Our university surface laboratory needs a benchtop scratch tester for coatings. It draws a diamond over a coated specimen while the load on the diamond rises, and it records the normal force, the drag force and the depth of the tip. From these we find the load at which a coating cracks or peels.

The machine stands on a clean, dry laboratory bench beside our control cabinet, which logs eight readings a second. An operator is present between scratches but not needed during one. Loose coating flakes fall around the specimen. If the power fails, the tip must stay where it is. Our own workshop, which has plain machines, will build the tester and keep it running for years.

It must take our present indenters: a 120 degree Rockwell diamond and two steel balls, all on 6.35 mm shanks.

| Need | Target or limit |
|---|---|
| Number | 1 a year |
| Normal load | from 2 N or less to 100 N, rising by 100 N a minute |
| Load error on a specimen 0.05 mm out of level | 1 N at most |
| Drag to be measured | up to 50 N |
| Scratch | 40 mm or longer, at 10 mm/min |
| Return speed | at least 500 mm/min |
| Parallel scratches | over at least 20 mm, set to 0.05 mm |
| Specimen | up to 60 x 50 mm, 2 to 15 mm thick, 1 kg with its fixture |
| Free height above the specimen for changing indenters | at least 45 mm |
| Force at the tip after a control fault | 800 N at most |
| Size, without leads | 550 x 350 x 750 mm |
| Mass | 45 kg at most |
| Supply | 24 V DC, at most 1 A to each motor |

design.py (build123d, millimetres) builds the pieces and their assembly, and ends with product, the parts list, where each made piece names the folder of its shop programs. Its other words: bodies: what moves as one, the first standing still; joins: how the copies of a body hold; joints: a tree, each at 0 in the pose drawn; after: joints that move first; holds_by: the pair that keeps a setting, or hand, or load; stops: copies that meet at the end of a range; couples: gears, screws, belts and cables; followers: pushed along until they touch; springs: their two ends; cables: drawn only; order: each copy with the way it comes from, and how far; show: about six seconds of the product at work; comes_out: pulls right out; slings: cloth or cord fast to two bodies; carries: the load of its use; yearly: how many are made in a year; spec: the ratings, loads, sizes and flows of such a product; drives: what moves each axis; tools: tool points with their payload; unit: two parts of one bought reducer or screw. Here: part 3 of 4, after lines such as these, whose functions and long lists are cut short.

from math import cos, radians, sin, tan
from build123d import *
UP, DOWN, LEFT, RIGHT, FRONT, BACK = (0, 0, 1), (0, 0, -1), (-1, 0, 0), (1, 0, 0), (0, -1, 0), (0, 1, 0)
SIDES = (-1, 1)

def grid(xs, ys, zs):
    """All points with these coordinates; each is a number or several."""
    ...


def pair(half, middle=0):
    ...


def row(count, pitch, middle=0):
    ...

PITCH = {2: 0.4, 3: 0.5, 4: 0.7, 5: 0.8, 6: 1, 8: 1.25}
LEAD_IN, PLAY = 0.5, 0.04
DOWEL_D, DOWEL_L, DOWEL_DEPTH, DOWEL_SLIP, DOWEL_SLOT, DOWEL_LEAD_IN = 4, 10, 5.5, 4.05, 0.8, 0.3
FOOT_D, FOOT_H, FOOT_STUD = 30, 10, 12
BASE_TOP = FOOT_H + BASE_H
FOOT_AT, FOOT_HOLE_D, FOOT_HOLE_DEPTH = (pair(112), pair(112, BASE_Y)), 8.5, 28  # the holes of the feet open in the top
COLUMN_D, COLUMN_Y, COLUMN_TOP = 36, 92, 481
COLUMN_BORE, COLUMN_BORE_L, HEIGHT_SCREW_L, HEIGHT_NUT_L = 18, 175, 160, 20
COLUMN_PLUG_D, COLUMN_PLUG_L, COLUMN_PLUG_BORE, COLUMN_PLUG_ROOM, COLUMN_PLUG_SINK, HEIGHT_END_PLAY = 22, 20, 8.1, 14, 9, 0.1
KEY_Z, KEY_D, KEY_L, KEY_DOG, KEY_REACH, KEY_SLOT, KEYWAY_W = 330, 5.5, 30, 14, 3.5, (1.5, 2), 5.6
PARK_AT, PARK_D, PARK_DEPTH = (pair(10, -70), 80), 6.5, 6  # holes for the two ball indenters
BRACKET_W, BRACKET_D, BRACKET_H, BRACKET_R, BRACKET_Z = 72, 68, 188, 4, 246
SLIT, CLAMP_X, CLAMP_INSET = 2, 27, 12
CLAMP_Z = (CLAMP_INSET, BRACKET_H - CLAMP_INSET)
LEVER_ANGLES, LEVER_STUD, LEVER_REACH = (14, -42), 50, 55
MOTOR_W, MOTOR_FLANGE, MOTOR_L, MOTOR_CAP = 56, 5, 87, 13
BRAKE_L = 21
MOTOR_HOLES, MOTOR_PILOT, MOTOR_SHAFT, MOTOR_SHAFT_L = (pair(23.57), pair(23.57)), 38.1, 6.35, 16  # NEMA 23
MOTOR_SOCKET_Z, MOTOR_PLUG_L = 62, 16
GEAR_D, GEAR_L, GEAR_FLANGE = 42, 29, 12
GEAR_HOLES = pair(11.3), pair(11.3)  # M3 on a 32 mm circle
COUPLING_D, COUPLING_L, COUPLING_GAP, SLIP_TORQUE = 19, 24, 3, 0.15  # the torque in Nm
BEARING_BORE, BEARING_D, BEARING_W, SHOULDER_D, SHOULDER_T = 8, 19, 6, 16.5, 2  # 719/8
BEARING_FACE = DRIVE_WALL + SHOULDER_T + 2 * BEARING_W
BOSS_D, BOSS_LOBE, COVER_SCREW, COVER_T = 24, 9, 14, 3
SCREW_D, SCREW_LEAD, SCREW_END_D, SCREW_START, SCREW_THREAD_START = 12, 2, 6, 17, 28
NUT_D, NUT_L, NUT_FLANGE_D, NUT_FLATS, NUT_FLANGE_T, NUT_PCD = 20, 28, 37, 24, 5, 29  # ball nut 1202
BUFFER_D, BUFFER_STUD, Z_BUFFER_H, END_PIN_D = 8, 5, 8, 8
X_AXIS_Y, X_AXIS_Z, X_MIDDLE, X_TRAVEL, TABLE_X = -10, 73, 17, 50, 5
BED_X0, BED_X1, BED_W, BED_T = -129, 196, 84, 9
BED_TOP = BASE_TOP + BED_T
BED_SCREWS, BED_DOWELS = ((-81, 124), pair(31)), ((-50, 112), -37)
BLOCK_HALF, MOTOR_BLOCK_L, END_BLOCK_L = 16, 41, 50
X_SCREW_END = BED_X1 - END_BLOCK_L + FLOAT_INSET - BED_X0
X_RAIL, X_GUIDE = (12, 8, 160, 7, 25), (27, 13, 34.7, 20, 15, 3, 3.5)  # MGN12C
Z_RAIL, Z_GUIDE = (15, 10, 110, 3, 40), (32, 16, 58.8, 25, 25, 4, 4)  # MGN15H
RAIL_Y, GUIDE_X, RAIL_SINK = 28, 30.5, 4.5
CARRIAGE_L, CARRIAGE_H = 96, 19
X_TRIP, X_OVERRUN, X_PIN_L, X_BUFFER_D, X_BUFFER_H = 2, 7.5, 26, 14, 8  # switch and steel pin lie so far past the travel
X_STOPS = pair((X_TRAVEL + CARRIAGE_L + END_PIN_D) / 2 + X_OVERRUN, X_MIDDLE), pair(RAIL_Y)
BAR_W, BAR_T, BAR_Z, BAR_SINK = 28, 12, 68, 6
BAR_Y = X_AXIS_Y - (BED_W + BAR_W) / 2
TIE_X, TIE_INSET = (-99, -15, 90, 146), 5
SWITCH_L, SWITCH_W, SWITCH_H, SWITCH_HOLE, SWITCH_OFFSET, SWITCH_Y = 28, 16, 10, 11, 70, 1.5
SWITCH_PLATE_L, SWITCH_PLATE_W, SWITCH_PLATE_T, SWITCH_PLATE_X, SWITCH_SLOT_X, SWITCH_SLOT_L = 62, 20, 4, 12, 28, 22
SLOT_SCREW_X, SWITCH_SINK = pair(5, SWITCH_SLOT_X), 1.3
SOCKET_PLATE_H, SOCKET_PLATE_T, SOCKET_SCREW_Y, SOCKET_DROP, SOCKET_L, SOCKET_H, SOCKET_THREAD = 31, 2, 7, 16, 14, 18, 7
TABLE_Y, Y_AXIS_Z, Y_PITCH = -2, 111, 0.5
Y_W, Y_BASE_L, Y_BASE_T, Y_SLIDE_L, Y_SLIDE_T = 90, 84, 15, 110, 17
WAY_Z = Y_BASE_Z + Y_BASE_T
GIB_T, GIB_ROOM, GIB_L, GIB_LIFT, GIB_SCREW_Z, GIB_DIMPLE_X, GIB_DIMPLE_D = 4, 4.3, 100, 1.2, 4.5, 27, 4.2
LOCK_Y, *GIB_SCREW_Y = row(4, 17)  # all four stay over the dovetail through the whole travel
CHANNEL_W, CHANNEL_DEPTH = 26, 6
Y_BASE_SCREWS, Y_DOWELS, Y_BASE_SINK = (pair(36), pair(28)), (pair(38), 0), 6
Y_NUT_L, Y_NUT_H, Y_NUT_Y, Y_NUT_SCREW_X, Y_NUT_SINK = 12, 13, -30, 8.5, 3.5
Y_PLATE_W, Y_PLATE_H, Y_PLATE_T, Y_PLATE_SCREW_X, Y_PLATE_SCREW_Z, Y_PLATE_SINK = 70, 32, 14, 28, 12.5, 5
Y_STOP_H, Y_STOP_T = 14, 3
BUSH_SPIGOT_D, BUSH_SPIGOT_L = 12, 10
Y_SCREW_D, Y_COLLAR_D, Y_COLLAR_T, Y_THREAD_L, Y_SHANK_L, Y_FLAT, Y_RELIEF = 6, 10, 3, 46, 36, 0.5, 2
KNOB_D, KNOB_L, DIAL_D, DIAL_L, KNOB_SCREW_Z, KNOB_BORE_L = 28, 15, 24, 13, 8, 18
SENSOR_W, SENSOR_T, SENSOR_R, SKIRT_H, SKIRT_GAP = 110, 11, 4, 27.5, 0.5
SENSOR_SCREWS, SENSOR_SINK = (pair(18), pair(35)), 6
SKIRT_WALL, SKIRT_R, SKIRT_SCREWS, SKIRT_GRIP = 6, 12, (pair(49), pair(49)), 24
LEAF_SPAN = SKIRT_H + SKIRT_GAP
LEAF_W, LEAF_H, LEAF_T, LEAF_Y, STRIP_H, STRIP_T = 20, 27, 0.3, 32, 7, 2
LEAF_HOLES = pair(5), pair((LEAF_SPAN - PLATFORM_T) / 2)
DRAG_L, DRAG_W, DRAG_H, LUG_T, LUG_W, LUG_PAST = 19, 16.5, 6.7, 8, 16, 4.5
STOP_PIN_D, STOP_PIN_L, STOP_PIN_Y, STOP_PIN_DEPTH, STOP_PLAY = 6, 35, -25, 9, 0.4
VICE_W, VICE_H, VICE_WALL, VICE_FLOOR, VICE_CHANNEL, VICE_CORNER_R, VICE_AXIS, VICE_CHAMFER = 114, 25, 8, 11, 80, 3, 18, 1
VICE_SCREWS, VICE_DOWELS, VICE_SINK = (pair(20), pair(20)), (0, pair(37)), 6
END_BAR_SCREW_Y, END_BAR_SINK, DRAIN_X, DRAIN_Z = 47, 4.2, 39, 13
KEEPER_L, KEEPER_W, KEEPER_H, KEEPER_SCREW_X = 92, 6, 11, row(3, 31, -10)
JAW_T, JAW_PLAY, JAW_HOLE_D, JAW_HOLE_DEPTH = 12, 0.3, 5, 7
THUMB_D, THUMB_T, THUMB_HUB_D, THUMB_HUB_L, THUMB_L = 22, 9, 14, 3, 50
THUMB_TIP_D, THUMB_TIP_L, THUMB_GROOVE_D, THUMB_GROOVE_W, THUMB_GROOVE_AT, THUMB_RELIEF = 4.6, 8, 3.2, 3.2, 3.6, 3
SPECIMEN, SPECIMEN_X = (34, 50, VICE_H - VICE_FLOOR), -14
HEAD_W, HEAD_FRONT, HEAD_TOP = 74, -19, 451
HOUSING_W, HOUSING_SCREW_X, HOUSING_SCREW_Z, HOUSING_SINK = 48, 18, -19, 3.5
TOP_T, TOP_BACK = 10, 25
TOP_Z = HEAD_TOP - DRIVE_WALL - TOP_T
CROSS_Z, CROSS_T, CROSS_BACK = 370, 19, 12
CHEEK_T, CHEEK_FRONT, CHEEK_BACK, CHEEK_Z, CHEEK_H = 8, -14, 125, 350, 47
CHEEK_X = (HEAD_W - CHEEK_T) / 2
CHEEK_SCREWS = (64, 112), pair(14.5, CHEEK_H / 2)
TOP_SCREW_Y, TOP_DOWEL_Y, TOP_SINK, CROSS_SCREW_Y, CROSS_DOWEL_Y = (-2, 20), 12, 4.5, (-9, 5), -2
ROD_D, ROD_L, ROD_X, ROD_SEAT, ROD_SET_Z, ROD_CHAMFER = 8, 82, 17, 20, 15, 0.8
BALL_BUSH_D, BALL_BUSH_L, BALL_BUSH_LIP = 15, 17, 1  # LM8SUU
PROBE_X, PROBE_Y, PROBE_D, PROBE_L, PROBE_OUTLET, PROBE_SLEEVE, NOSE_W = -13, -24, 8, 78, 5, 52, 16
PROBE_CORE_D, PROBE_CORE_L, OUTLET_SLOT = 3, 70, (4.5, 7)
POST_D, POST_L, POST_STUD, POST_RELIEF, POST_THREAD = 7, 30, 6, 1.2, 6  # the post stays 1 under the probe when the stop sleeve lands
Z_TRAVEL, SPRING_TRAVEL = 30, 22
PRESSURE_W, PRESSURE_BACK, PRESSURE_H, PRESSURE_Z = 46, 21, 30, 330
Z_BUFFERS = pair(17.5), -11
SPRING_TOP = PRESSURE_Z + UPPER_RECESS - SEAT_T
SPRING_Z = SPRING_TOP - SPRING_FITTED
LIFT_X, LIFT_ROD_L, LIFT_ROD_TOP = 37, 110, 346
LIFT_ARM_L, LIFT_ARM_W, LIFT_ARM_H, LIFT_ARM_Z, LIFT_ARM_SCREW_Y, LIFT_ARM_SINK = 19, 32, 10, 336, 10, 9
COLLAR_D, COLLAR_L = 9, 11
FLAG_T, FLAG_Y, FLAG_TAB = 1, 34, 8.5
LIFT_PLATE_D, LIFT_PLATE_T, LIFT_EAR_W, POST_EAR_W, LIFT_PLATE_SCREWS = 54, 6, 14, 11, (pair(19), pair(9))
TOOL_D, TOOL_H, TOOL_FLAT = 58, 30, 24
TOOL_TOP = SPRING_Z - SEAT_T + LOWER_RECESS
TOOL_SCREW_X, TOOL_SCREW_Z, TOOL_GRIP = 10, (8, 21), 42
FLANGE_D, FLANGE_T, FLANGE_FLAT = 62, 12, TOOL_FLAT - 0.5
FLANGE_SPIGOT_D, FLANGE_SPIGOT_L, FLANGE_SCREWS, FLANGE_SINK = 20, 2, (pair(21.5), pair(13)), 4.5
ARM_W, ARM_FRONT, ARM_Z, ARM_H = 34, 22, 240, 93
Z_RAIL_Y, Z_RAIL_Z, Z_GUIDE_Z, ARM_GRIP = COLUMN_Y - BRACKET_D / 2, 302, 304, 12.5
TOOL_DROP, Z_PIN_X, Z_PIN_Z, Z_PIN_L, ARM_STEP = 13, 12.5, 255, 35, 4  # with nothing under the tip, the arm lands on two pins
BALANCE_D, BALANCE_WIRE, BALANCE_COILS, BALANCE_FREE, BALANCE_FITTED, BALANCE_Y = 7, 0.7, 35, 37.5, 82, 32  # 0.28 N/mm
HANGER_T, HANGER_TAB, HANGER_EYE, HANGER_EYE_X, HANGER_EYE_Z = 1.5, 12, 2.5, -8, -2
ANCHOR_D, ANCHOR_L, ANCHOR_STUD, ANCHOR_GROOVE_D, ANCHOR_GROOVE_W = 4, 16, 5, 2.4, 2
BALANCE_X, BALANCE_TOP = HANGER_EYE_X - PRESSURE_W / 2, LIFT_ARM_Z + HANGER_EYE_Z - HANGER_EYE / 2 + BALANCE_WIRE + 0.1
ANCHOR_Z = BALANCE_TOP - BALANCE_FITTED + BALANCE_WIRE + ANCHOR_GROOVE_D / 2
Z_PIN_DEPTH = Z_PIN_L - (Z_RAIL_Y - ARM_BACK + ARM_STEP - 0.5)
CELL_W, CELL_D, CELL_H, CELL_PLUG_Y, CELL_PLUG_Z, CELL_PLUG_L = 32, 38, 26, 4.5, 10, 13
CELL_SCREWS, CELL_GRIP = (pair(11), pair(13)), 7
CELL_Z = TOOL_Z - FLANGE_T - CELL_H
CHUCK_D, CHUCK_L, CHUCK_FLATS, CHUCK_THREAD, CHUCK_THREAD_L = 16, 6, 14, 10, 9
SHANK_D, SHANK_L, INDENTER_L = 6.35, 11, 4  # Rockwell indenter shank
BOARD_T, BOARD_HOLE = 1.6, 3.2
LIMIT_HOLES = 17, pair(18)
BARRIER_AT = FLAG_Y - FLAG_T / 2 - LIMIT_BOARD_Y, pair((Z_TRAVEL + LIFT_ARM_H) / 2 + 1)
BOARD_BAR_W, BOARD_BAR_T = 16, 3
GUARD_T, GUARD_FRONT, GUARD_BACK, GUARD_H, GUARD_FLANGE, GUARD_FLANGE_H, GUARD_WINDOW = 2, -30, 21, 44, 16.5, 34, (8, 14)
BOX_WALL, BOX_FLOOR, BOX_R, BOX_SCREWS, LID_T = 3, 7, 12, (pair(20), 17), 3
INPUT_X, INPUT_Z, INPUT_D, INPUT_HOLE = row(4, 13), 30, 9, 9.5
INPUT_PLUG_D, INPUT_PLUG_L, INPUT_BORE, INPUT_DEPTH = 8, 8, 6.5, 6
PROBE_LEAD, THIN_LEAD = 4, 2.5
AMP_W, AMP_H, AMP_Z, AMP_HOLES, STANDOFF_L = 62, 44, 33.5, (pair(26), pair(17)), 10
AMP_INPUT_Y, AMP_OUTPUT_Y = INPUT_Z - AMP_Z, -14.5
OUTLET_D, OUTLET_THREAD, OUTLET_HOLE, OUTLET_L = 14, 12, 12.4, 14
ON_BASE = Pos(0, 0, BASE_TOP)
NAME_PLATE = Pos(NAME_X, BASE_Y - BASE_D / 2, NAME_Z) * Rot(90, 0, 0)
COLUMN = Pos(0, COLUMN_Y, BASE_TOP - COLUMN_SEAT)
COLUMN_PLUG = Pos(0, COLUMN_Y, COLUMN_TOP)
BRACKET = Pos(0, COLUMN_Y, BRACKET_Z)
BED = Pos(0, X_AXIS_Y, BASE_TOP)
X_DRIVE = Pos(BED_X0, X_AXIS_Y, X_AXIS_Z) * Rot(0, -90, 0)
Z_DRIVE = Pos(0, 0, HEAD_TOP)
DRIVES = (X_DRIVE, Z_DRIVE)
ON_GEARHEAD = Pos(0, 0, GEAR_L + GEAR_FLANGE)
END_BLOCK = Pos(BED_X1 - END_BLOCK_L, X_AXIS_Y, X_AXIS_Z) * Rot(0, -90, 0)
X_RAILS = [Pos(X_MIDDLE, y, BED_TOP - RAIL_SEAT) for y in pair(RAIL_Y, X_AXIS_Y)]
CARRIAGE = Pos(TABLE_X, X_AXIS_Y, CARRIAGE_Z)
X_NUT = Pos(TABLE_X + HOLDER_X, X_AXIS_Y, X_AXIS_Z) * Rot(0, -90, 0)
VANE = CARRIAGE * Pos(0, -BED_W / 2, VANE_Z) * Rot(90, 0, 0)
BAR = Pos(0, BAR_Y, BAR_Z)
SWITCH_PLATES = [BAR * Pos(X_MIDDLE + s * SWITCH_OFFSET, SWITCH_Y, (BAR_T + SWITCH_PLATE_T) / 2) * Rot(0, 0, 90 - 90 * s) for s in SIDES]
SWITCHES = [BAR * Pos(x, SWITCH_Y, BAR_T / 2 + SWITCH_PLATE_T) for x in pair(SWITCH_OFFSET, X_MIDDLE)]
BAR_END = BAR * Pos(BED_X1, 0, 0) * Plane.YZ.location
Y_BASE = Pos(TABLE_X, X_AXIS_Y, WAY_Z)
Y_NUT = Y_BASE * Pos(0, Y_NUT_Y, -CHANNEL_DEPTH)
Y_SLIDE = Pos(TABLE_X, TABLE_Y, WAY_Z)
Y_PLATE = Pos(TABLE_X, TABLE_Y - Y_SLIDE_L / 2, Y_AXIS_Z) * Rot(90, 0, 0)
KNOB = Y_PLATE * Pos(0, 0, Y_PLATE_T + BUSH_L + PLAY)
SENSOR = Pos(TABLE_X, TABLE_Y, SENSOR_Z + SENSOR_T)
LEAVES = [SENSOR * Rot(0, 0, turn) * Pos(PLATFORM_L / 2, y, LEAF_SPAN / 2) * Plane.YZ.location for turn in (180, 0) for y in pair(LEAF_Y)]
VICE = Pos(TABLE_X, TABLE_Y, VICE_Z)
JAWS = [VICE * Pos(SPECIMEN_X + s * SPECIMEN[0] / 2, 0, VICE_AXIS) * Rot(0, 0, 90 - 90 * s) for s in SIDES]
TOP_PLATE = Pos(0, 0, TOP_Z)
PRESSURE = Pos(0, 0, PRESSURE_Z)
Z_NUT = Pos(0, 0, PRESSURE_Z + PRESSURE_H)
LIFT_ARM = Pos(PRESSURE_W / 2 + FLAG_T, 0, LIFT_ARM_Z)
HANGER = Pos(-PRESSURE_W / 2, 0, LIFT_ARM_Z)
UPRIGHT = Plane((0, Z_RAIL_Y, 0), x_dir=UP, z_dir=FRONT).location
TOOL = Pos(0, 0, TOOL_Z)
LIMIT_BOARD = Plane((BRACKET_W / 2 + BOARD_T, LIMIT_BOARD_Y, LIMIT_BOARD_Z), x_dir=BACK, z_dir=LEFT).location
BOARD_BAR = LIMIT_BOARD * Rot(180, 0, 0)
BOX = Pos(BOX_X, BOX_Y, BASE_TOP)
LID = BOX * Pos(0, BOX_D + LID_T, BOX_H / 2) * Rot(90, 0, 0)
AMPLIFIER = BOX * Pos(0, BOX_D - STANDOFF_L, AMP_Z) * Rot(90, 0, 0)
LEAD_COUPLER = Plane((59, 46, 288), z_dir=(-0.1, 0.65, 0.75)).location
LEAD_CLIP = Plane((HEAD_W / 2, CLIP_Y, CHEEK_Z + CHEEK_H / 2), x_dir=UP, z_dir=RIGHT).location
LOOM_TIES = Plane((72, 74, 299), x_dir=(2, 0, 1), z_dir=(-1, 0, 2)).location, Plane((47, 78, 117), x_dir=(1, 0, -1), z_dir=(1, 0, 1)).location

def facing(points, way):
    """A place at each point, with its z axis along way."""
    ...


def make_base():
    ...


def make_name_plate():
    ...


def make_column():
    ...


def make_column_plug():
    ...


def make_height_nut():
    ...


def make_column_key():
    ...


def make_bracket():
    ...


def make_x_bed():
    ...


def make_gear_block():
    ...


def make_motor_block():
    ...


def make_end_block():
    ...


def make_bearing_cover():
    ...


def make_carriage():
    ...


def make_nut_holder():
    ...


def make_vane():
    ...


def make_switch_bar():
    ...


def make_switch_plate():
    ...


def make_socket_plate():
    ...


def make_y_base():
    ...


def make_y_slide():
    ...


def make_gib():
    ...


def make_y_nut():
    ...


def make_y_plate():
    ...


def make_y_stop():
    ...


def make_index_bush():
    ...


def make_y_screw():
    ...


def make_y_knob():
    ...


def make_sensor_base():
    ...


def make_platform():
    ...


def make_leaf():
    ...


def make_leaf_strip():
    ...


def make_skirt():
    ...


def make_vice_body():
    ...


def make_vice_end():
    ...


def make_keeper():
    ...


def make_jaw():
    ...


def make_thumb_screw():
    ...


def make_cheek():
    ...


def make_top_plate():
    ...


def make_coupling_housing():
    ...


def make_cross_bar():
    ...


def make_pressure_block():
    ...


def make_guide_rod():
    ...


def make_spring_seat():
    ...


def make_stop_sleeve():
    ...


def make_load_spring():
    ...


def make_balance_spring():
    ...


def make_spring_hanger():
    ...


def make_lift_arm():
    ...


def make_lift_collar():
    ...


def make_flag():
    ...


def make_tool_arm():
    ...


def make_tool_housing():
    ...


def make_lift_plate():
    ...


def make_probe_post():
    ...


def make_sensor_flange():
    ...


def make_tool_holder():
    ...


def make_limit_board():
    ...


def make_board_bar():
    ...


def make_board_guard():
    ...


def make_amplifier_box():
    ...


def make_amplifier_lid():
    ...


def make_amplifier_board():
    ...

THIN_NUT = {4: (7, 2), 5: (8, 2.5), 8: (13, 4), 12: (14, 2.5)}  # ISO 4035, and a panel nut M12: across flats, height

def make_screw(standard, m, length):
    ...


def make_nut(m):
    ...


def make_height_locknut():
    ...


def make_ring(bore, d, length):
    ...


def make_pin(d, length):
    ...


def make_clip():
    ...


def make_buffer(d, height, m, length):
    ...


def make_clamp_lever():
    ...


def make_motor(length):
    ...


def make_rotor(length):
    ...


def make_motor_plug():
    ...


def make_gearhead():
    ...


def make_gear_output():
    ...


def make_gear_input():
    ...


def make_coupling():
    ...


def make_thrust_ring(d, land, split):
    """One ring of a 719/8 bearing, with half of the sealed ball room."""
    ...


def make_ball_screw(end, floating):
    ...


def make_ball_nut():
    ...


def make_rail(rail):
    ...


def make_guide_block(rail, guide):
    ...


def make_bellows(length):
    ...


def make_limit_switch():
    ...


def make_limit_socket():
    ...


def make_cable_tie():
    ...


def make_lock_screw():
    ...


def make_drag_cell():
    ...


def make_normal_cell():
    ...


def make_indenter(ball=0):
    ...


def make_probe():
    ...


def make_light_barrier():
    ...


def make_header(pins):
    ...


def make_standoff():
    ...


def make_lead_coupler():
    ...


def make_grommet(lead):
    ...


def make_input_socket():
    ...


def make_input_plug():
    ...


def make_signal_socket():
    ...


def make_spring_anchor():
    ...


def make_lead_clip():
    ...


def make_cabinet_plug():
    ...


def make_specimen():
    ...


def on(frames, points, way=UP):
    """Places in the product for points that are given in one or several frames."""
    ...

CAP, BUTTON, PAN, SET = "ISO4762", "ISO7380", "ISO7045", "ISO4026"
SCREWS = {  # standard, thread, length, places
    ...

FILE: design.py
    "Socket screw": (BUTTON, 3, 8, on([BAR_END, BAR_END * Pos(0, -SOCKET_DROP, 0)], grid(pair(SOCKET_SCREW_Y), 0, SOCKET_PLATE_T))),
    "Y base screw": (CAP, 5, 16, on(Y_BASE, grid(*Y_BASE_SCREWS, -Y_BASE_SINK))),
    "Y nut screw": (CAP, 3, 16, on(Y_NUT, grid(pair(Y_NUT_SCREW_X), 0, Y_NUT_H - Y_NUT_SINK))),
    "Gib screw": (SET, 4, 20, on(Y_SLIDE, grid(GIB_DIMPLE_X + 20, GIB_SCREW_Y, GIB_SCREW_Z), RIGHT)),
    "Y plate screw": (CAP, 4, 16, on(Y_SLIDE, grid(pair(Y_PLATE_SCREW_X), Y_PLATE_SINK - Y_PLATE_T - Y_SLIDE_L / 2, Y_PLATE_SCREW_Z), FRONT)),
    "Y stop screw": (BUTTON, 4, 10, on(Y_SLIDE, grid(pair(Y_PLATE_SCREW_X), Y_SLIDE_L / 2 + Y_STOP_T, Y_PLATE_SCREW_Z), BACK)),
    "Knob set screw": (SET, 4, 8, on(KNOB, [(0, Y_FLAT - Y_SCREW_D / 2 - 8, KNOB_SCREW_Z)], FRONT)),
    "Sensor base screw": (CAP, 5, 12, on(SENSOR, grid(*SENSOR_SCREWS, -SENSOR_SINK))),
    "Leaf screw": (CAP, 3, 8, on(LEAVES, grid(*LEAF_HOLES, LEAF_T + STRIP_T))),
    "Drag screw": (CAP, 3, 12, on([SENSOR * Rot(0, 0, 180), SENSOR], [(DRAG_L / 2 + LUG_T, 0, LEAF_SPAN / 2)], RIGHT)),
    "Skirt screw": (CAP, 3, 30, on(SENSOR, grid(*SKIRT_SCREWS, SKIRT_GRIP))),
    "Vice screw": (CAP, 5, 12, on(VICE, grid(*VICE_SCREWS, VICE_FLOOR - VICE_SINK))),
    "Vice end screw": (CAP, 4, 12, on(VICE, grid(VICE_W / 2 - END_BAR_SINK, pair(END_BAR_SCREW_Y), VICE_AXIS), RIGHT)),
    "Keeper screw": (BUTTON, 4, 22, on(VICE, grid(KEEPER_SCREW_X, -VICE_W / 2, VICE_AXIS), FRONT) + on(VICE, grid(KEEPER_SCREW_X, VICE_W / 2, VICE_AXIS), BACK)),
    "Jaw set screw": (SET, 3, 5, on(JAWS, [(JAW_T - JAW_HOLE_DEPTH + THUMB_GROOVE_AT, 0, THUMB_GROOVE_D / 2 + 5.1)])),
    "Cheek screw": (CAP, 5, 16, on(Pos(0, 0, CHEEK_Z), grid(-HEAD_W / 2, *CHEEK_SCREWS), LEFT) + on(Pos(0, 0, CHEEK_Z), grid(HEAD_W / 2, *CHEEK_SCREWS), RIGHT)),

    "Top plate screw": (CAP, 3, 12, on(TOP_PLATE, grid(pair(CHEEK_X), TOP_SCREW_Y, TOP_T - TOP_SINK))),
    "Cross bar screw": (CAP, 4, 25, facing(grid(pair(CHEEK_X), CROSS_SCREW_Y, CROSS_Z), DOWN)),
    "Bush set screw": (SET, 4, 10, facing(grid(pair(ROD_X), -BALL_BUSH_D / 2 - 10, CROSS_Z + CROSS_T / 2), FRONT)),
    "Housing screw": (CAP, 4, 40, on(Z_DRIVE, grid(pair(HOUSING_SCREW_X), HEAD_FRONT + HOUSING_SINK, HOUSING_SCREW_Z), FRONT)),
    "Probe set screw": (SET, 3, 4, on(TOP_PLATE, [(PROBE_X, PROBE_Y - PROBE_D / 2 - 4, TOP_T / 2)], FRONT)),
    "Rod set screw": (SET, 4, 12, on(PRESSURE, grid(pair(ROD_X), -ROD_D / 2 - 12, ROD_SET_Z), FRONT)),
    "Lift arm screw": (CAP, 3, 16, on(LIFT_ARM, grid(LIFT_ARM_L - LIFT_ARM_SINK, pair(LIFT_ARM_SCREW_Y), 0), RIGHT)),
    "Hanger screw": (BUTTON, 3, 6, on(HANGER, grid(-HANGER_T, pair(LIFT_ARM_SCREW_Y), 0), LEFT)),
    "Z rail screw": (CAP, 3, 12, on(UPRIGHT, grid(row(*Z_RAIL[3:], Z_RAIL_Z), 0, Z_RAIL[1] - RAIL_SINK))),
    "Tool arm screw": (CAP, 3, 16, on(UPRIGHT, grid(pair(Z_GUIDE[4] / 2, Z_GUIDE_Z), pair(Z_GUIDE[3] / 2), Z_GUIDE[1] + ARM_GRIP))),
    "Tool housing screw": (CAP, 4, 50, on(TOOL, grid(pair(TOOL_SCREW_X), TOOL_FLAT - TOOL_GRIP, TOOL_SCREW_Z), FRONT)),
    "Lift plate screw": (BUTTON, 3, 12, on(TOOL, grid(*LIFT_PLATE_SCREWS, TOOL_H + LIFT_PLATE_T))),
    "Flange screw": (CAP, 4, 16, on(TOOL, grid(*FLANGE_SCREWS, FLANGE_SINK - FLANGE_T), DOWN)),
    "Force sensor screw": (CAP, 3, 12, on(TOOL, grid(*CELL_SCREWS, CELL_GRIP - FLANGE_T))),
    "Indenter set screw": (SET, 3, 4, facing([(0, -SHANK_D / 2 - 4, CELL_Z - CHUCK_L / 2)], FRONT)),
    "Guard screw": (CAP, 3, 12, on(BOARD_BAR, grid(*LIMIT_HOLES, BOARD_BAR_T + GUARD_T))),
}
DOWELS = {  # each pair stands half in either piece
    "bed": on(BED, grid(*BED_DOWELS, -DOWEL_L / 2)),
    "carriage": on(CARRIAGE, grid(*Y_DOWELS, CARRIAGE_H - DOWEL_L / 2)),
    "y slide": on(Y_SLIDE, grid(*Y_DOWELS, Y_SLIDE_T - DOWEL_L / 2)),
    "platform": on(VICE, grid(*VICE_DOWELS, -DOWEL_L / 2)),
    "vice": on(VICE, grid(VICE_W / 2 - VICE_WALL - DOWEL_L / 2, pair(END_BAR_SCREW_Y), VICE_FLOOR / 2), RIGHT),
    "top plate": facing(grid(pair(CHEEK_X), TOP_DOWEL_Y, TOP_Z - DOWEL_L / 2), UP),
    "cross bar": facing(grid(pair(CHEEK_X), CROSS_DOWEL_Y, CROSS_Z + CROSS_T - DOWEL_L / 2), UP),
}


def placed(places, piece):
    return [place * piece for place in places]


def screws(name):
    *size, places = SCREWS[name]
    return placed(places, make_screw(*size))


if __name__ == "__main__":
    left_bellows = (BED_X0 + MOTOR_BLOCK_L, TABLE_X - CARRIAGE_L / 2)
    right_bellows = (TABLE_X + CARRIAGE_L / 2, BED_X1 - END_BLOCK_L)
    thrust_bearings = on(DRIVES, grid(0, 0, (BEARING_W - BEARING_FACE, -BEARING_FACE)))
    floating_bearing = X_DRIVE * Pos(0, 0, -X_SCREW_END - BEARING_W)
    levers = [BRACKET * Pos(CLAMP_X, BRACKET_D / 2, z) * Rot(-90, 0, 0) * Rot(0, 0, -angle) for z, angle in zip(CLAMP_Z, LEVER_ANGLES)]
    cabinet_plugs = grid(-150, (240, 285, 330), 0)  # they lie behind the base
    assembly = Compound(children=[
        ON_BASE * make_base(),  # Base-1
        *placed(facing(grid(*FOOT_AT, FOOT_H), DOWN), make_buffer(FOOT_D, FOOT_H, 8, FOOT_STUD)),  # Foot
        NAME_PLATE * make_name_plate(),  # Name plate-1
        COLUMN * make_column(),  # Column-1
        BRACKET * make_bracket(),  # Bracket-1
        COLUMN_PLUG * make_column_plug(),  # Column plug-1
        COLUMN_PLUG * Pos(0, 0, -COLUMN_PLUG_L - HEIGHT_END_PLAY) * Rot(180, 0, 0) * make_height_locknut(),  # Height locknut-1
        Pos(0, COLUMN_Y, KEY_Z) * make_height_nut(),  # Height nut-1
        Pos(KEY_REACH - COLUMN_BORE / 2, COLUMN_Y, KEY_Z) * Rot(0, -90, 0) * make_column_key(),  # Column key-1
        *placed(levers, make_clamp_lever()),  # Clamp lever

        X_DRIVE * ON_GEARHEAD * make_motor(MOTOR_L),  # X motor-1
        X_DRIVE * ON_GEARHEAD * make_rotor(MOTOR_L),  # X rotor-1
        Z_DRIVE * ON_GEARHEAD * make_motor(MOTOR_L + BRAKE_L),  # Z motor-1
        Z_DRIVE * ON_GEARHEAD * make_rotor(MOTOR_L + BRAKE_L),  # Z rotor-1
        *placed(on([drive * ON_GEARHEAD for drive in DRIVES], [(0, MOTOR_W / 2, MOTOR_SOCKET_Z)], BACK), make_motor_plug()),  # Motor plug
        *placed(DRIVES, make_gearhead()),  # Gearhead
        *placed(DRIVES, make_gear_input()),  # Gearhead input
        *placed(DRIVES, make_gear_output()),  # Gearhead output
        *placed(on(DRIVES, [(0, 0, -COUPLING_GAP)]), make_coupling()),  # Coupling
        *placed(on(DRIVES, [(0, 0, 2 * BEARING_W - BEARING_FACE)]), make_nut(8)),  # Locknut
        *placed(thrust_bearings, make_thrust_ring(BEARING_BORE, 11.3, 13.45)),  # Thrust bearing inner
        *placed(thrust_bearings, make_thrust_ring(BEARING_D, 15.7, 13.5)),  # Thrust bearing outer
        *placed(on(DRIVES, [(0, 0, -BEARING_FACE - COVER_T)]), make_bearing_cover()),  # Bearing cover
        X_DRIVE * make_ball_screw(X_SCREW_END, True),  # X ball screw-1
        X_NUT * make_ball_nut(),  # X ball nut-1
        Z_DRIVE * make_ball_screw(HEAD_TOP - Z_NUT.position.Z + NUT_L - NUT_FLANGE_T + TOOL_DROP + SPRING_TRAVEL, False),  # Z ball screw-1
        Z_NUT * make_ball_nut(),  # Z ball nut-1

        BED * make_x_bed(),  # X bed-1
        X_DRIVE * make_gear_block(),  # Gear block-1
        X_DRIVE * make_motor_block(),  # Motor block-1
        END_BLOCK * make_end_block(),  # End block-1
        floating_bearing * make_ring(SCREW_END_D, 10.2, BEARING_W),  # Floating bearing inner-1
        floating_bearing * make_ring(10.25, BEARING_D, BEARING_W),  # Floating bearing outer-1
        floating_bearing * Pos(0, 0, -0.72) * make_clip(),  # Circlip-1
        *placed(X_RAILS, make_rail(X_RAIL)),  # X rail
        *placed(on(X_RAILS, grid(pair(GUIDE_X, TABLE_X - X_MIDDLE), 0, 0)), make_guide_block(X_RAIL, X_GUIDE)),  # X guide block
        *placed(on(BED, grid(*X_STOPS, 0)), make_pin(END_PIN_D, X_PIN_L)),  # X stop pin
        *placed(on(BED, grid(*X_STOPS, X_PIN_L - X_BUFFER_H)), make_ring(END_PIN_D - 0.5, X_BUFFER_D, X_BUFFER_H)),  # X buffer
        CARRIAGE * make_carriage(),  # Carriage-1
        X_NUT * make_nut_holder(),  # Nut holder-1
        Pos(left_bellows[0], X_AXIS_Y, BED_TOP) * make_bellows(left_bellows[1] - left_bellows[0]),  # Left bellows-1
        Pos(right_bellows[0], X_AXIS_Y, BED_TOP) * make_bellows(right_bellows[1] - right_bellows[0]),  # Right bellows-1
        VANE * make_vane(),  # Vane-1
        BAR * make_switch_bar(),  # Switch bar-1
        *placed(SWITCH_PLATES, make_switch_plate()),  # Switch plate
        *placed(SWITCHES, make_limit_switch()),  # Proximity switch
        *placed(on(SWITCH_PLATES, grid(SLOT_SCREW_X, 0, SWITCH_PLATE_T / 2)), make_ring(4.3, 9, 0.8)),  # Slot washer
        *placed(on(BAR, grid(TIE_X, -BAR_W / 2, 0), FRONT), make_cable_tie()),  # Cable tie
        BAR_END * make_socket_plate(),  # Socket plate-1
        BAR_END * Pos(0, -SOCKET_DROP, 0) * make_limit_socket(),  # Limit socket-1

        Y_BASE * make_y_base(),  # Y base-1
        Y_NUT * make_y_nut(),  # Y nut-1
        Y_SLIDE * make_y_slide(),  # Y slide-1
        Y_SLIDE * make_gib(),  # Gib-1
        *placed(on(Y_SLIDE, grid(Y_W / 2, GIB_SCREW_Y, GIB_SCREW_Z), RIGHT), make_nut(4)),  # Gib nut
        Y_SLIDE * Pos(GIB_DIMPLE_X + 20, LOCK_Y, GIB_SCREW_Z) * Rot(0, 90, 0) * make_lock_screw(),  # Y lock screw-1
        Y_PLATE * make_y_plate(),  # Y plate-1
        Y_SLIDE * Pos(0, Y_SLIDE_L / 2 + Y_STOP_T, 0) * Rot(90, 0, 0) * make_y_stop(),  # Y stop-1
        Y_PLATE * Pos(0, 0, Y_PLATE_T) * make_index_bush(),  # Index bush-1
        Y_PLATE * Pos(0, 0, Y_PLATE_T - BUSH_SPIGOT_L) * make_y_screw(),  # Y screw-1
        KNOB * make_y_knob(),  # Y knob-1

        SENSOR * make_sensor_base(),  # Sensor base-1
        SENSOR * Pos(0, STOP_PIN_Y, -STOP_PIN_DEPTH) * make_pin(STOP_PIN_D, STOP_PIN_L),  # Overload pin-1
        SENSOR * Pos(0, 0, LEAF_SPAN / 2) * make_drag_cell(),  # Drag force sensor-1
        *placed(LEAVES, make_leaf()),  # Leaf
        *placed(on(LEAVES, grid(0, LEAF_HOLES[1], LEAF_T)), make_leaf_strip()),  # Leaf strip
        VICE * make_platform(),  # Platform-1
        SENSOR * make_skirt(),  # Skirt-1
        VICE * make_vice_body(),  # Vice body-1
        VICE * Pos(VICE_W / 2 - VICE_WALL, 0, 0) * make_vice_end(),  # Vice end-1
        *placed(on(VICE, grid(0, pair((VICE_CHANNEL - KEEPER_W) / 2), VICE_H)), make_keeper()),  # Keeper
        *placed(JAWS, make_jaw()),  # Jaw
        *placed(on(JAWS, [(JAW_T - JAW_HOLE_DEPTH, 0, 0)], RIGHT), make_thumb_screw()),  # Thumb screw
        VICE * Pos(SPECIMEN_X, 0, VICE_FLOOR) * make_specimen(),  # Specimen-1

        *placed(facing(grid(pair(CHEEK_X), 0, CHEEK_Z), UP), make_cheek()),  # Cheek
        TOP_PLATE * make_top_plate(),  # Top plate-1
        Z_DRIVE * make_coupling_housing(),  # Coupling housing-1
        Pos(0, 0, CROSS_Z) * make_cross_bar(),  # Cross bar-1
        *placed(facing(grid(pair(ROD_X), 0, CROSS_Z + BALL_BUSH_LIP), UP), make_ring(ROD_D + PLAY, BALL_BUSH_D, BALL_BUSH_L)),  # Ball bush
        TOP_PLATE * Pos(PROBE_X, PROBE_Y, TOP_T) * make_probe(),  # Depth probe-1
        PRESSURE * make_pressure_block(),  # Pressure block-1
        *placed(on(PRESSURE, grid(pair(ROD_X), 0, PRESSURE_H - ROD_SEAT)), make_guide_rod()),  # Guide rod
        *placed(on(PRESSURE, grid(*Z_BUFFERS, PRESSURE_H)), make_buffer(BUFFER_D, Z_BUFFER_H, 3, BUFFER_STUD)),  # Z buffer
        LIFT_ARM * Pos(-FLAG_T, 0, 0) * make_flag(),  # Flag-1
        LIFT_ARM * make_lift_arm(),  # Lift arm-1
        Pos(LIFT_X, 0, LIFT_ROD_TOP) * make_pin(5, -LIFT_ROD_L),  # Lift rod-1
        Pos(LIFT_X, 0, TOOL_TOP) * make_lift_collar(),  # Lift collar-1
        *placed(facing(grid(LIFT_X, 0, (LIFT_ARM_Z + LIFT_ARM_H / 2, TOOL_TOP - COLLAR_L - THIN_NUT[5][1])), UP), make_nut(5)),  # Lift nut
        Pos(0, 0, SPRING_TOP) * Rot(180, 0, 0) * make_spring_seat(),  # Spring seat-1
        Pos(0, 0, SPRING_Z) * make_load_spring(),  # Load spring-1
        Pos(0, 0, SPRING_Z) * make_stop_sleeve(),  # Stop sleeve-1
        HANGER * make_spring_hanger(),  # Spring hanger-1
        Pos(BALANCE_X, BALANCE_Y, BALANCE_TOP - BALANCE_FITTED) * Rot(0, 0, 90) * make_balance_spring(),  # Balance spring-1
        Pos(-ARM_W / 2, BALANCE_Y, ANCHOR_Z) * Rot(0, -90, 0) * make_spring_anchor(),  # Spring anchor-1

        UPRIGHT * Pos(Z_RAIL_Z, 0, 0) * make_rail(Z_RAIL),  # Z rail-1
        UPRIGHT * Pos(Z_GUIDE_Z, 0, 0) * make_guide_block(Z_RAIL, Z_GUIDE),  # Z guide block-1
        *placed(facing(grid(pair(Z_PIN_X), Z_RAIL_Y + Z_PIN_DEPTH, Z_PIN_Z), FRONT), make_pin(END_PIN_D, Z_PIN_L)),  # Z stop pin
        Pos(0, 0, ARM_Z) * make_tool_arm(),  # Tool arm-1
        TOOL * make_tool_housing(),  # Tool housing-1
        Pos(0, 0, TOOL_TOP) * make_lift_plate(),  # Lift plate-1
        Pos(PROBE_X, PROBE_Y, TOOL_TOP + LIFT_PLATE_T) * make_probe_post(),  # Probe post-1
        Pos(PROBE_X, PROBE_Y, TOOL_TOP + LIFT_PLATE_T + POST_L - 5) * make_pin(PROBE_CORE_D, PROBE_CORE_L),  # Probe core-1
        TOOL * make_sensor_flange(),  # Sensor flange-1
        Pos(0, 0, CELL_Z) * make_normal_cell(),  # Normal force sensor-1
        Pos(0, 0, CELL_Z) * make_tool_holder(),  # Tool holder-1
        Pos(0, 0, CELL_Z - CHUCK_L) * make_indenter(),  # Diamond indenter-1
        Pos(PARK_AT[0][0], PARK_AT[1], BASE_TOP - PARK_DEPTH + SHANK_L) * Rot(180, 0, 0) * make_indenter(1.5875),  # Small ball indenter-1
        Pos(PARK_AT[0][1], PARK_AT[1], BASE_TOP - PARK_DEPTH + SHANK_L) * Rot(180, 0, 0) * make_indenter(3.175),  # Large ball indenter-1

        LIMIT_BOARD * make_limit_board(),  # Limit board-1
        *placed(on(LIMIT_BOARD, grid(*BARRIER_AT, BOARD_T)), make_light_barrier()),  # Light barrier
        BOARD_BAR * Rot(0, 0, 90) * make_header(4),  # Limit plug-1
        BOARD_BAR * Pos(LIMIT_HOLES[0], 0, 0) * make_board_bar(),  # Board bar-1
        BOARD_BAR * Pos(0, 0, BOARD_BAR_T) * make_board_guard(),  # Board guard-1
        BOX * make_amplifier_box(),  # Amplifier box-1
        LID * make_amplifier_lid(),  # Amplifier lid-1
        AMPLIFIER * make_amplifier_board(),  # Amplifier board-1
        *placed(on(AMPLIFIER, grid(*AMP_HOLES, 0)), make_standoff()),  # Standoff
        AMPLIFIER * Pos(INPUT_X[0], AMP_INPUT_Y, BOARD_T) * make_input_socket(),  # Probe socket-1
        *placed(on(AMPLIFIER, grid(INPUT_X[1:], AMP_INPUT_Y, BOARD_T)), make_input_socket()),  # Input socket
        BOX * Pos(INPUT_X[0], 0, INPUT_Z) * Rot(90, 0, 0) * make_input_plug(),  # Probe plug-1
        *placed(on(BOX, grid(INPUT_X[1:], 0, INPUT_Z), FRONT), make_input_plug()),  # Input plug
        AMPLIFIER * Pos(0, AMP_OUTPUT_Y, -STANDOFF_L) * Rot(180, 0, 0) * make_signal_socket(),  # Signal socket-1
        AMPLIFIER * Pos(0, AMP_OUTPUT_Y, -STANDOFF_L - LID_T) * Rot(180, 0, 0) * make_nut(OUTLET_THREAD),  # Socket nut-1
        SENSOR * Pos(0, SENSOR_W / 2 - SKIRT_WALL + BOX_WALL, LEAF_SPAN / 2) * Rot(-90, 0, 0) * make_grommet(THIN_LEAD),  # Grommet-1
        LEAD_COUPLER * make_lead_coupler(),  # Lead coupler-1
        LEAD_CLIP * make_lead_clip(),  # Lead clip-1
        *placed(LOOM_TIES, make_ring(7.6, 9.6, 2.5)),  # Loom tie
        *placed(facing(cabinet_plugs, UP), make_cabinet_plug()),  # Cabinet plug

        *placed(sum(DOWELS.values(), []), make_pin(DOWEL_D, DOWEL_L)),  # Dowel
        *screws("Column screw"),  # Column screw
        *screws("Height screw"),  # Height screw
        *screws("Name plate screw"),  # Name plate screw
        *screws("Box screw"),  # Box screw
        *screws("Lid screw"),  # Lid screw
        *screws("Amplifier screw"),  # Amplifier screw
        *screws("Bed screw"),  # Bed screw
        *screws("X rail screw"),  # X rail screw
        *screws("Motor block screw"),  # Motor block screw
        *screws("End block screw"),  # End block screw
        *screws("Cover screw"),  # Cover screw
        *screws("Gear block screw"),  # Gear block screw
        *screws("Gearhead screw"),  # Gearhead screw
        *screws("Motor screw"),  # Motor screw
        *screws("Nut flange screw"),  # Nut flange screw
        *screws("Holder screw"),  # Holder screw
        *screws("Carriage screw"),  # Carriage screw
        *screws("Vane screw"),  # Vane screw
        *screws("Bar screw"),  # Bar screw
        *screws("Slot screw"),  # Slot screw
        *screws("Switch screw"),  # Switch screw
        *screws("Socket screw"),  # Socket screw
        *screws("Y base screw"),  # Y base screw
        *screws("Y nut screw"),  # Y nut screw
        *screws("Gib screw"),  # Gib screw
        *screws("Y plate screw"),  # Y plate screw
        *screws("Y stop screw"),  # Y stop screw
        *screws("Knob set screw"),  # Knob set screw
        *screws("Sensor base screw"),  # Sensor base screw
        *screws("Leaf screw"),  # Leaf screw
        *screws("Drag screw"),  # Drag screw
        *screws("Skirt screw"),  # Skirt screw
        *screws("Vice screw"),  # Vice screw
        *screws("Vice end screw"),  # Vice end screw
        *screws("Keeper screw"),  # Keeper screw
        *screws("Jaw set screw"),  # Jaw set screw
        *screws("Cheek screw"),  # Cheek screw
        *screws("Top plate screw"),  # Top plate screw
        *screws("Cross bar screw"),  # Cross bar screw
        *screws("Bush set screw"),  # Bush set screw
        *screws("Housing screw"),  # Housing screw
        *screws("Probe set screw"),  # Probe set screw
        *screws("Rod set screw"),  # Rod set screw
        *screws("Lift arm screw"),  # Lift arm screw
        *screws("Hanger screw"),  # Hanger screw
        *screws("Z rail screw"),  # Z rail screw
        *screws("Tool arm screw"),  # Tool arm screw
        *screws("Tool housing screw"),  # Tool housing screw
        *screws("Lift plate screw"),  # Lift plate screw
        *screws("Flange screw"),  # Flange screw
        *screws("Force sensor screw"),  # Force sensor screw
        *screws("Indenter set screw"),  # Indenter set screw
        *screws("Guard screw"),  # Guard screw
    ])


# ================================================================ product
def copies(name, *numbers):
    """The copies of a piece with these numbers; of a screw, all of them."""
    return [f"{name}-{k}" for k in numbers or range(1, len(SCREWS[name][3]) + 1)]


def half_of(name, which):
    """The first (0) or the second (1) half of a screw's copies: X and Z, left and right, or front and back."""
    names = copies(name)
    return names[which * len(names) // 2:(which + 1) * len(names) // 2]


def all_of(*names):
    return [copy for name in names for copy in copies(name)]


def dowels(where):
    first = 2 * list(DOWELS).index(where)
    return copies("Dowel", first + 1, first + 2)


def put(names, way, travel):
    return {"put": [names] if isinstance(names, str) else names, "from": way, "travel": travel}


def drive_in(name, which=None):
    """The step that turns in a set of screws, or one half of it."""
    names = copies(name) if which is None else half_of(name, which)
    _, _, length, places = SCREWS[name]
    return put(names, [round(v) for v in Plane(places[-1 if which else 0]).z_dir], length + 15)


def threads(points, way, d, depth, pitch=None, male=False):
    """Threads that run from each point against way."""
    return [{"male": male, "d": d, "pitch": pitch or PITCH[d], "from": p, "to": [a - depth * b for a, b in zip(p, way)]} for p in points]


def made(name, material, finish, **more):
    return {name: {"folder": name.lower().replace(" ", "_"), "material": material, "finish": finish, **more}}


def bought(what, finish, grams, material="steel", **more):
    return {"bought": what, "finish": finish, "material": material, "grams": grams, **more}


def at(frame, x=0, y=0, z=0):
    return [round(v, 3) for v in (frame * Pos(x, y, z)).position]


def cable(d, finish, *runs):
    """A cable through runs (body, points); between its ends it heads along the circle through each point, the one before and the one after."""
    stops = [(body, Vector(*point)) for body, points in runs for point in points]
    ways = [((p - stops[max(k - 1, 0)][1]), (stops[min(k + 1, len(stops) - 1)][1] - p)) for k, (_, p) in enumerate(stops)]
    ways = [(a * b.length ** 2 + b * a.length ** 2 if a.length and b.length else a + b).normalized() for a, b in ways]
    return {"d": d, "finish": finish, "through": [[body, list(p), [round(v, 3) for v in way]] for (body, p), way in zip(stops, ways)]}


def loom(dx, dy):
    """The hanging loop of the head's three leads, for the lead that lies so far off its middle. Its slack covers the head's whole rise."""
    return [(x + dx, y + dy, z) for x, y, z in ((68, 113, 265), (73, 140, 221), (72, 142, 186), (65, 111, 150))]


def through_tie(which, x, y):
    return [at(LOOM_TIES[which], x, y, z) for z in (3, -1)]


def switch_lead(switch, s):
    """From a switch's front along the bar to the socket; s is -1 for the lower lead and 1 for the upper."""
    x = switch.position.X
    return ([at(switch, -4, -SWITCH_W / 2 - y, SWITCH_H / 2) for y in (0, 3)] + [(x + 6, LEAD_Y - 6, BAR_Z + 9)]
            + [(tie, LEAD_Y, BAR_Z + 2.1 * s) for tie in (x + 31, *(tie for tie in TIE_X if tie > x + 31), 160)] + [(178, LEAD_Y - 12, 57.5 + 3.5 * s)]
            + [at(BAR_END, -BAR_W / 2 - y, 3.5 * s - SOCKET_DROP, -SOCKET_L / 2) for y in (2, -3)])


def into_box(k):
    return [at(BOX, INPUT_X[k], -INPUT_PLUG_L - y, INPUT_Z) for y in (2, 0)]


def fixed_bearing_steps(which, way):
    return [*[put([f"Thrust bearing inner-{k}", f"Thrust bearing outer-{k}"], way, 20) for k in (2 * which + 1, 2 * which + 2)],
            put(f"Bearing cover-{which + 1}", way, 10), drive_in("Cover screw", which)]


IRON, STEEL, MILD, FREE, STAINLESS, SHEET = "cast iron", "steel C45", "mild steel S235", "free-cutting steel 11SMnPb30", "stainless steel 303", "stainless steel 304"
ALUMINIUM, ALUMINIUM_SHEET, BRASS = "aluminium 6061-T6", "aluminium 5052-H32", "brass C360"
BLUE, BLACK, NICKEL, GREY_LEAD, RED_LEAD, ORANGE = "#2b84b0 paint", "#141416 paint", "nickel", "#aab4c8 plastic", "#b8344a plastic", "#e8861a plastic"
X_MOTOR = "NEMA 23 servo motor 24 V 95 W, 0.3 Nm, 3000 rpm, with encoder"
Z_MOTOR = X_MOTOR + " and holding brake"
GEARHEAD = "planetary gearbox 42 mm, 10:1, NEMA 23 input with clamp hub"
X_BALL_SCREW, Z_BALL_SCREW = "ball screw 12 x 2 x 269 with preloaded flange nut", "ball screw 12 x 2 x 132 with preloaded flange nut"

X_LINEAR_GUIDE, Z_LINEAR_GUIDE = "linear guide MGN12, rail 160 with two preloaded blocks", "linear guide MGN15, rail 110 with one long preloaded block"
THRUST_BEARING = "angular contact ball bearing 719/8, 8 x 19 x 6, sealed"
# The probe measures over 20 mm, which spans all heights at which the tip can work; beyond that its core runs free.
PROBE = "LVDT displacement probe 8 mm, 20 mm range, 3 V 5 kHz, five wires, with free core and radial lead"
ORIGIN = [(0, 0, 0)]
LOCKNUT_THREAD = threads([(0, 0, -SCREW_THREAD_START)], UP, 8, 8, 1, True)
JAW_OPENING = [VICE_W / 2 - VICE_WALL - JAW_T - SPECIMEN[0] / 2 - s * SPECIMEN_X - corner for s, corner in zip(SIDES, (2, 0))]
INPUT_SOCKETS, INPUT_PLUGS = ([f"Probe {part}-1", *copies(f"Input {part}", 1, 2, 3)] for part in ("socket", "plug"))
LEVERS_OPEN = {"lower lever": 90, "upper lever": 90}
LEAD_Y = BAR_Y - BAR_W / 2 - 2.6

product = {
    "name": "Benchtop scratch tester for coatings",
    "yearly": 1,
    "pieces": {
        **made("Base", IRON, BLUE), **made("Name plate", ALUMINIUM_SHEET, BLACK), **made("Column", STEEL, "steel"), **made("Bracket", STEEL, BLUE),
        **made("Column plug", BRASS, "brass"), **made("Height nut", "phosphor bronze", "bronze", threads=threads([(0, 0, HEIGHT_NUT_L / 2)], UP, 8, HEIGHT_NUT_L)),
        **made("Column key", "alloy steel 42CrMo4", "blackened steel", threads=threads([(0, 0, KEY_L)], UP, 8, KEY_L - KEY_DOG, male=True)),
        **made("Gear block", ALUMINIUM, "aluminium"),
        **made("X bed", ALUMINIUM, "aluminium"), **made("Motor block", ALUMINIUM, "aluminium"), **made("End block", ALUMINIUM, "aluminium"),
        **made("Bearing cover", STEEL, "blackened steel"), **made("Carriage", STEEL, NICKEL), **made("Nut holder", STEEL, "blackened steel"),
        **made("Vane", MILD, "blackened steel"), **made("Switch bar", ALUMINIUM, "aluminium"), **made("Switch plate", MILD, "blackened steel"),
        **made("Socket plate", SHEET, "stainless steel"),
        **made("Y base", IRON, "steel"), **made("Y slide", IRON, "steel"), **made("Gib", BRASS, "brass"),
        **made("Y nut", "phosphor bronze", "bronze", threads=threads([(0, -Y_NUT_L / 2, Y_AXIS_Z - WAY_Z + CHANNEL_DEPTH)], FRONT, Y_SCREW_D, Y_NUT_L, Y_PITCH)),
        **made("Y plate", STEEL, NICKEL), **made("Y stop", STEEL, "blackened steel"), **made("Index bush", BRASS, NICKEL),
        **made("Y screw", FREE, "steel", threads=threads([(0, 0, -Y_COLLAR_T - Y_RELIEF)], UP, Y_SCREW_D, Y_THREAD_L - Y_RELIEF, Y_PITCH, True)),
        **made("Y knob", STAINLESS, "stainless steel"),
        **made("Sensor base", STEEL, NICKEL), **made("Platform", STEEL, NICKEL), **made("Leaf", "stainless spring steel 301", "stainless steel"),
        **made("Leaf strip", SHEET, "stainless steel"), **made("Skirt", ALUMINIUM, "aluminium"),
        **made("Vice body", STEEL, "steel", threads=threads([(-VICE_W / 2, 0, VICE_AXIS)], LEFT, 6, VICE_WALL)),
        **made("Vice end", STEEL, "steel", threads=threads([(VICE_WALL, 0, VICE_AXIS)], RIGHT, 6, VICE_WALL)),
        **made("Keeper", STEEL, "steel"), **made("Jaw", STEEL, "steel"),
        **made("Thumb screw", "alloy steel 42CrMo4", "blackened steel", threads=threads([(0, 0, THUMB_L - THUMB_RELIEF)], UP, 6, THUMB_L - THUMB_RELIEF - THUMB_TIP_L, male=True)),
        **made("Cheek", STEEL, NICKEL), **made("Top plate", STEEL, NICKEL), **made("Coupling housing", ALUMINIUM, NICKEL), **made("Cross bar", STEEL, NICKEL),
        **made("Pressure block", STEEL, NICKEL), **made("Guide rod", "hardened shaft steel", "steel"),
        **made("Spring seat", FREE, "blackened steel"), **made("Stop sleeve", FREE, "blackened steel"), **made("Load spring", "spring steel", "blackened steel"),
        **made("Balance spring", "spring steel", "blackened steel"), **made("Spring hanger", SHEET, "stainless steel"),
        **made("Lift arm", ALUMINIUM, "aluminium"), **made("Lift collar", STAINLESS, "stainless steel"), **made("Flag", SHEET, "stainless steel"),
        **made("Tool arm", ALUMINIUM, "black anodised"), **made("Tool housing", ALUMINIUM, NICKEL), **made("Sensor flange", ALUMINIUM, NICKEL),
        **made("Lift plate", STEEL, NICKEL, threads=threads([(PROBE_X, PROBE_Y, LIFT_PLATE_T)], UP, 4, LIFT_PLATE_T)),
        **made("Probe post", STAINLESS, "stainless steel", threads=threads([(0, 0, -POST_RELIEF)], UP, 4, POST_STUD - POST_RELIEF, male=True)),
        **made("Tool holder", STAINLESS, "stainless steel"),
        **made("Limit board", "FR4", "green"), **made("Board bar", MILD, "blackened steel"), **made("Board guard", ALUMINIUM_SHEET, "aluminium"),
        **made("Amplifier box", ALUMINIUM, BLUE), **made("Amplifier lid", ALUMINIUM_SHEET, BLUE), **made("Amplifier board", "FR4", "green"),

        "Foot": bought("rubber foot 30 x 10 with M8 stud", "black rubber", 22, threads=threads(ORIGIN, UP, 8, FOOT_STUD, male=True)),
        "Height screw": bought(f"socket head cap screw M8 x {HEIGHT_SCREW_L}, 8.8, threaded up to the head", "zinc steel", 57, threads=threads([(0, 0, -3)], UP, 8, HEIGHT_SCREW_L - 3, male=True)),
        "Height locknut": {"bought": "ISO7040 M8"},  # set to leave the screw its end play
        "Clamp lever": bought("adjustable clamp lever 63, M8 x 50", "#66829c paint", 85, threads=threads(ORIGIN, UP, 8, LEVER_STUD, male=True)),
        "X motor": bought(X_MOTOR, BLACK, 620), "X rotor": bought(X_MOTOR, "steel", 180),
        "Z motor": bought(Z_MOTOR, BLACK, 810), "Z rotor": bought(Z_MOTOR, "steel", 190),
        "Motor plug": bought("keyed hybrid motor plug M17, 15 A", "black plastic", 20, "PA6"),
        "Gearhead": bought(GEARHEAD, BLACK, 260, threads=threads(grid(*MOTOR_HOLES, GEAR_L + GEAR_FLANGE), UP, 5, 10) + threads(grid(*GEAR_HOLES, 0), DOWN, 3, 8)),
        "Gearhead input": bought(GEARHEAD, "steel", 22), "Gearhead output": bought(GEARHEAD, "steel", 65),
        "Coupling": bought(f"flexible slip coupling 19 x 24 with clamp hubs, bores 8 and 6, set to {SLIP_TORQUE} Nm", "aluminium", 22),
        "Locknut": {"bought": "ISO4035 M8x1"},
        "Thrust bearing inner": bought(THRUST_BEARING, "steel", 3), "Thrust bearing outer": bought(THRUST_BEARING, "steel", 4),
        "X ball screw": bought(X_BALL_SCREW, "steel", 200, threads=LOCKNUT_THREAD), "X ball nut": bought(X_BALL_SCREW, "steel", 60),
        "Z ball screw": bought(Z_BALL_SCREW, "steel", 92, threads=LOCKNUT_THREAD), "Z ball nut": bought(Z_BALL_SCREW, "steel", 60),
        "Floating bearing inner": {"bought": "BEARING 626"}, "Floating bearing outer": {"bought": "BEARING 626"}, "Circlip": {"bought": "DIN6799 5"},
        "X rail": bought(X_LINEAR_GUIDE, "steel", 104),
        "X guide block": bought(X_LINEAR_GUIDE, "steel", 34, threads=threads(grid(pair(X_GUIDE[4] / 2), pair(X_GUIDE[3] / 2), X_GUIDE[1]), UP, 3, X_GUIDE[6])),
        "Z rail": bought(Z_LINEAR_GUIDE, "steel", 117),
        "Z guide block": bought(Z_LINEAR_GUIDE, "blackened steel", 92, threads=threads(grid(pair(Z_GUIDE[4] / 2), pair(Z_GUIDE[3] / 2), Z_GUIDE[1]), UP, 3, Z_GUIDE[6])),
        "Ball bush": bought("linear ball bush LM8SUU, 8 x 15 x 17", "steel", 11),
        "X buffer": bought("rubber sleeve 7.5 x 14 x 8", "black rubber", 1, "rubber"), "X stop pin": {"bought": f"ISO2338 {END_PIN_D}x{X_PIN_L}"},
        "Z buffer": bought("rubber buffer 8 x 8 with M3 stud", "black rubber", 1, "rubber", threads=threads(ORIGIN, UP, 3, BUFFER_STUD, male=True)),
        "Left bellows": bought("way cover bellows 83 x 25, coated fabric, 20 to 95 long", "#151213 fabric", 12, "fabric"),
        "Right bellows": bought("way cover bellows 83 x 25, coated fabric, 25 to 115 long", "#151213 fabric", 14, "fabric"),
        "Proximity switch": bought("inductive proximity sensor 28 x 16 x 10, 24 V, normally closed, 4 mm", "#d5dde2 plastic", 10, "PBT-GF30"),
        "Slot washer": {"bought": "ISO7089 M4"},
        "Cable tie": bought("push-mount cable tie for a 4.8 hole", "white plastic", 0.5, "PA6"),
        "Limit socket": bought("two-way sensor junction socket 28 x 18 x 14, 24 V 2 A", "#d9d9d4 plastic", 15, "PBT-GF30", threads=threads(grid(pair(SOCKET_SCREW_Y), 0, 0), UP, 3, SOCKET_THREAD)),
        "Gib nut": {"bought": "ISO4035 M4"},
        "Y lock screw": bought("knurled thumb screw DIN 464 M4 x 20", "stainless steel", 9, threads=threads(ORIGIN, UP, 4, 20, male=True)),
        "Overload pin": {"bought": f"ISO2338 {STOP_PIN_D}x{STOP_PIN_L}"}, "Z stop pin": {"bought": f"ISO2338 {END_PIN_D}x{Z_PIN_L}"},
        "Dowel": {"bought": f"ISO2338 {DOWEL_D}x{DOWEL_L}"},
        "Drag force sensor": bought("miniature S-beam force sensor 100 N with overload stops to 1000 N, 350 ohm bridge, 5 V", "aluminium", 9, "aluminium",
                                    threads=threads([(-DRAG_L / 2, 0, 0)], LEFT, 3, 5) + threads([(DRAG_L / 2, 0, 0)], RIGHT, 3, 5)),
        "Normal force sensor": bought("force sensor 250 N, side-load compensated, with overload stops to 1000 N along and across, 350 ohm bridge, 5 V", "steel", 85, "aluminium",
                                      threads=threads(grid(*CELL_SCREWS, CELL_H), UP, 3, 7) + threads(ORIGIN, DOWN, CHUCK_THREAD, CHUCK_THREAD_L + 2, 1)),
        "Specimen": bought("coated steel reference coupon 64 x 50 on a mounting stub", "steel", 237),
        "Depth probe": bought(PROBE, "stainless steel", 25),
        "Probe core": bought(PROBE, "stainless steel", 4, threads=threads(ORIGIN, DOWN, 3, 5, male=True)),
        "Spring anchor": bought("grooved spring anchor 4 x 16 with M3 stud", "stainless steel", 1.5, threads=threads(ORIGIN, UP, 3, ANCHOR_STUD, male=True)),
        "Lift rod": {"bought": f"ROD M5x{LIFT_ROD_L}"}, "Lift nut": {"bought": "ISO4035 M5"},
        "Diamond indenter": bought("Rockwell C diamond indenter, 120 degrees, R 0.2, shank 6.35", "steel", 4),
        "Small ball indenter": bought("steel ball indenter 1/16 inch, shank 6.35", "steel", 4),
        "Large ball indenter": bought("steel ball indenter 1/8 inch, shank 6.35", "steel", 4),
        "Light barrier": bought("slotted light barrier ITR9608-F, 5 V", "black plastic", 1, "PC"),
        "Limit plug": bought("JST PH header with plug, 4 pins, 2 A", "white plastic", 0.5, "PA6"),
        **{f"{name} {part}": bought(f"keyed subminiature push-pull {what}, {pins} pins, 30 V 2 A", "black plastic", grams, "PA6")
           for name, pins in (("Probe", 5), ("Input", 4)) for part, what, grams in (("socket", "board socket", 2), ("plug", "cable plug", 1))},
        "Standoff": bought("hexagon standoff M3 x 10, male and female", "brass", 2, "brass",
                           threads=threads(ORIGIN, UP, 3, 6) + threads([(0, 0, -STANDOFF_L)], UP, 3, LID_T, male=True)),
        "Grommet": bought("slit strain relief grommet for a 6.5 hole and a 2.5 lead", "black rubber", 0.3, "rubber"),
        "Signal socket": bought("panel socket M12 for board mounting, 12 pins, keyed, 30 V 1.5 A", NICKEL, 14, "brass", threads=threads(ORIGIN, DOWN, OUTLET_THREAD, OUTLET_L, 1, True)),
        "Socket nut": bought("panel nut M12 x 1", NICKEL, 1, "brass", threads=threads(ORIGIN, DOWN, OUTLET_THREAD, THIN_NUT[OUTLET_THREAD][1], 1)),
        "Lead coupler": bought("keyed in-line connector, 4 pins, 1 A", "white plastic", 1, "PA6"),
        "Lead clip": bought("push-mount cable clip for a 4.8 hole and a 4 lead", "white plastic", 0.5, "PA6"),
        "Loom tie": bought("cable tie 2.5 wide", "white plastic", 0.2, "PA6"),
        "Cabinet plug": bought("D-sub plug with metal hood, size A", "zinc steel", 45, "zinc"),
        **{name: {"bought": f"{standard} M{m}x{length}", "finish": "zinc steel"} for name, (standard, m, length, _) in SCREWS.items() if name != "Height screw"},
    },
    "bodies": {
        "frame": ["Base-1"],
        "x rotor": ["X rotor-1", "Gearhead input-1"],
        "x screw": ["X ball screw-1", "Gearhead output-1", "Coupling-1", "Locknut-1", *copies("Thrust bearing inner", 1, 2), "Floating bearing inner-1", "Circlip-1"],
        "carriage": ["Carriage-1", "Nut holder-1", "X ball nut-1", *copies("X guide block", 1, 2, 3, 4), "Vane-1", "Y base-1", "Y nut-1", *dowels("carriage"),
                     *half_of("Nut flange screw", 0), *all_of("Holder screw", "Carriage screw", "Vane screw", "Y base screw", "Y nut screw")],
        # Platform and vice give 0.1 along x on their leaves at 100 N of drag, but count as part of the table
        "table": ["Y slide-1", "Gib-1", *copies("Gib nut", 1, 2, 3), "Y plate-1", "Y stop-1", "Index bush-1", "Sensor base-1", "Overload pin-1", "Drag force sensor-1",
                  *copies("Leaf", 1, 2, 3, 4), *copies("Leaf strip", *range(1, 9)), "Platform-1", "Skirt-1", "Grommet-1", "Vice body-1", "Vice end-1",
                  *copies("Keeper", 1, 2), "Specimen-1", *dowels("y slide"), *dowels("platform"), *dowels("vice"),
                  *all_of("Gib screw", "Y plate screw", "Y stop screw", "Sensor base screw", "Leaf screw", "Drag screw", "Skirt screw", "Vice screw", "Vice end screw", "Keeper screw")],
        "y knob": ["Y screw-1", "Y knob-1", "Knob set screw-1"],
        "y lock": ["Y lock screw-1"],
        "left jaw": ["Jaw-1", "Jaw set screw-1"], "right jaw": ["Jaw-2", "Jaw set screw-2"],
        "left thumb screw": ["Thumb screw-1"], "right thumb screw": ["Thumb screw-2"],
        "height screw": ["Height screw-1", "Height locknut-1"],
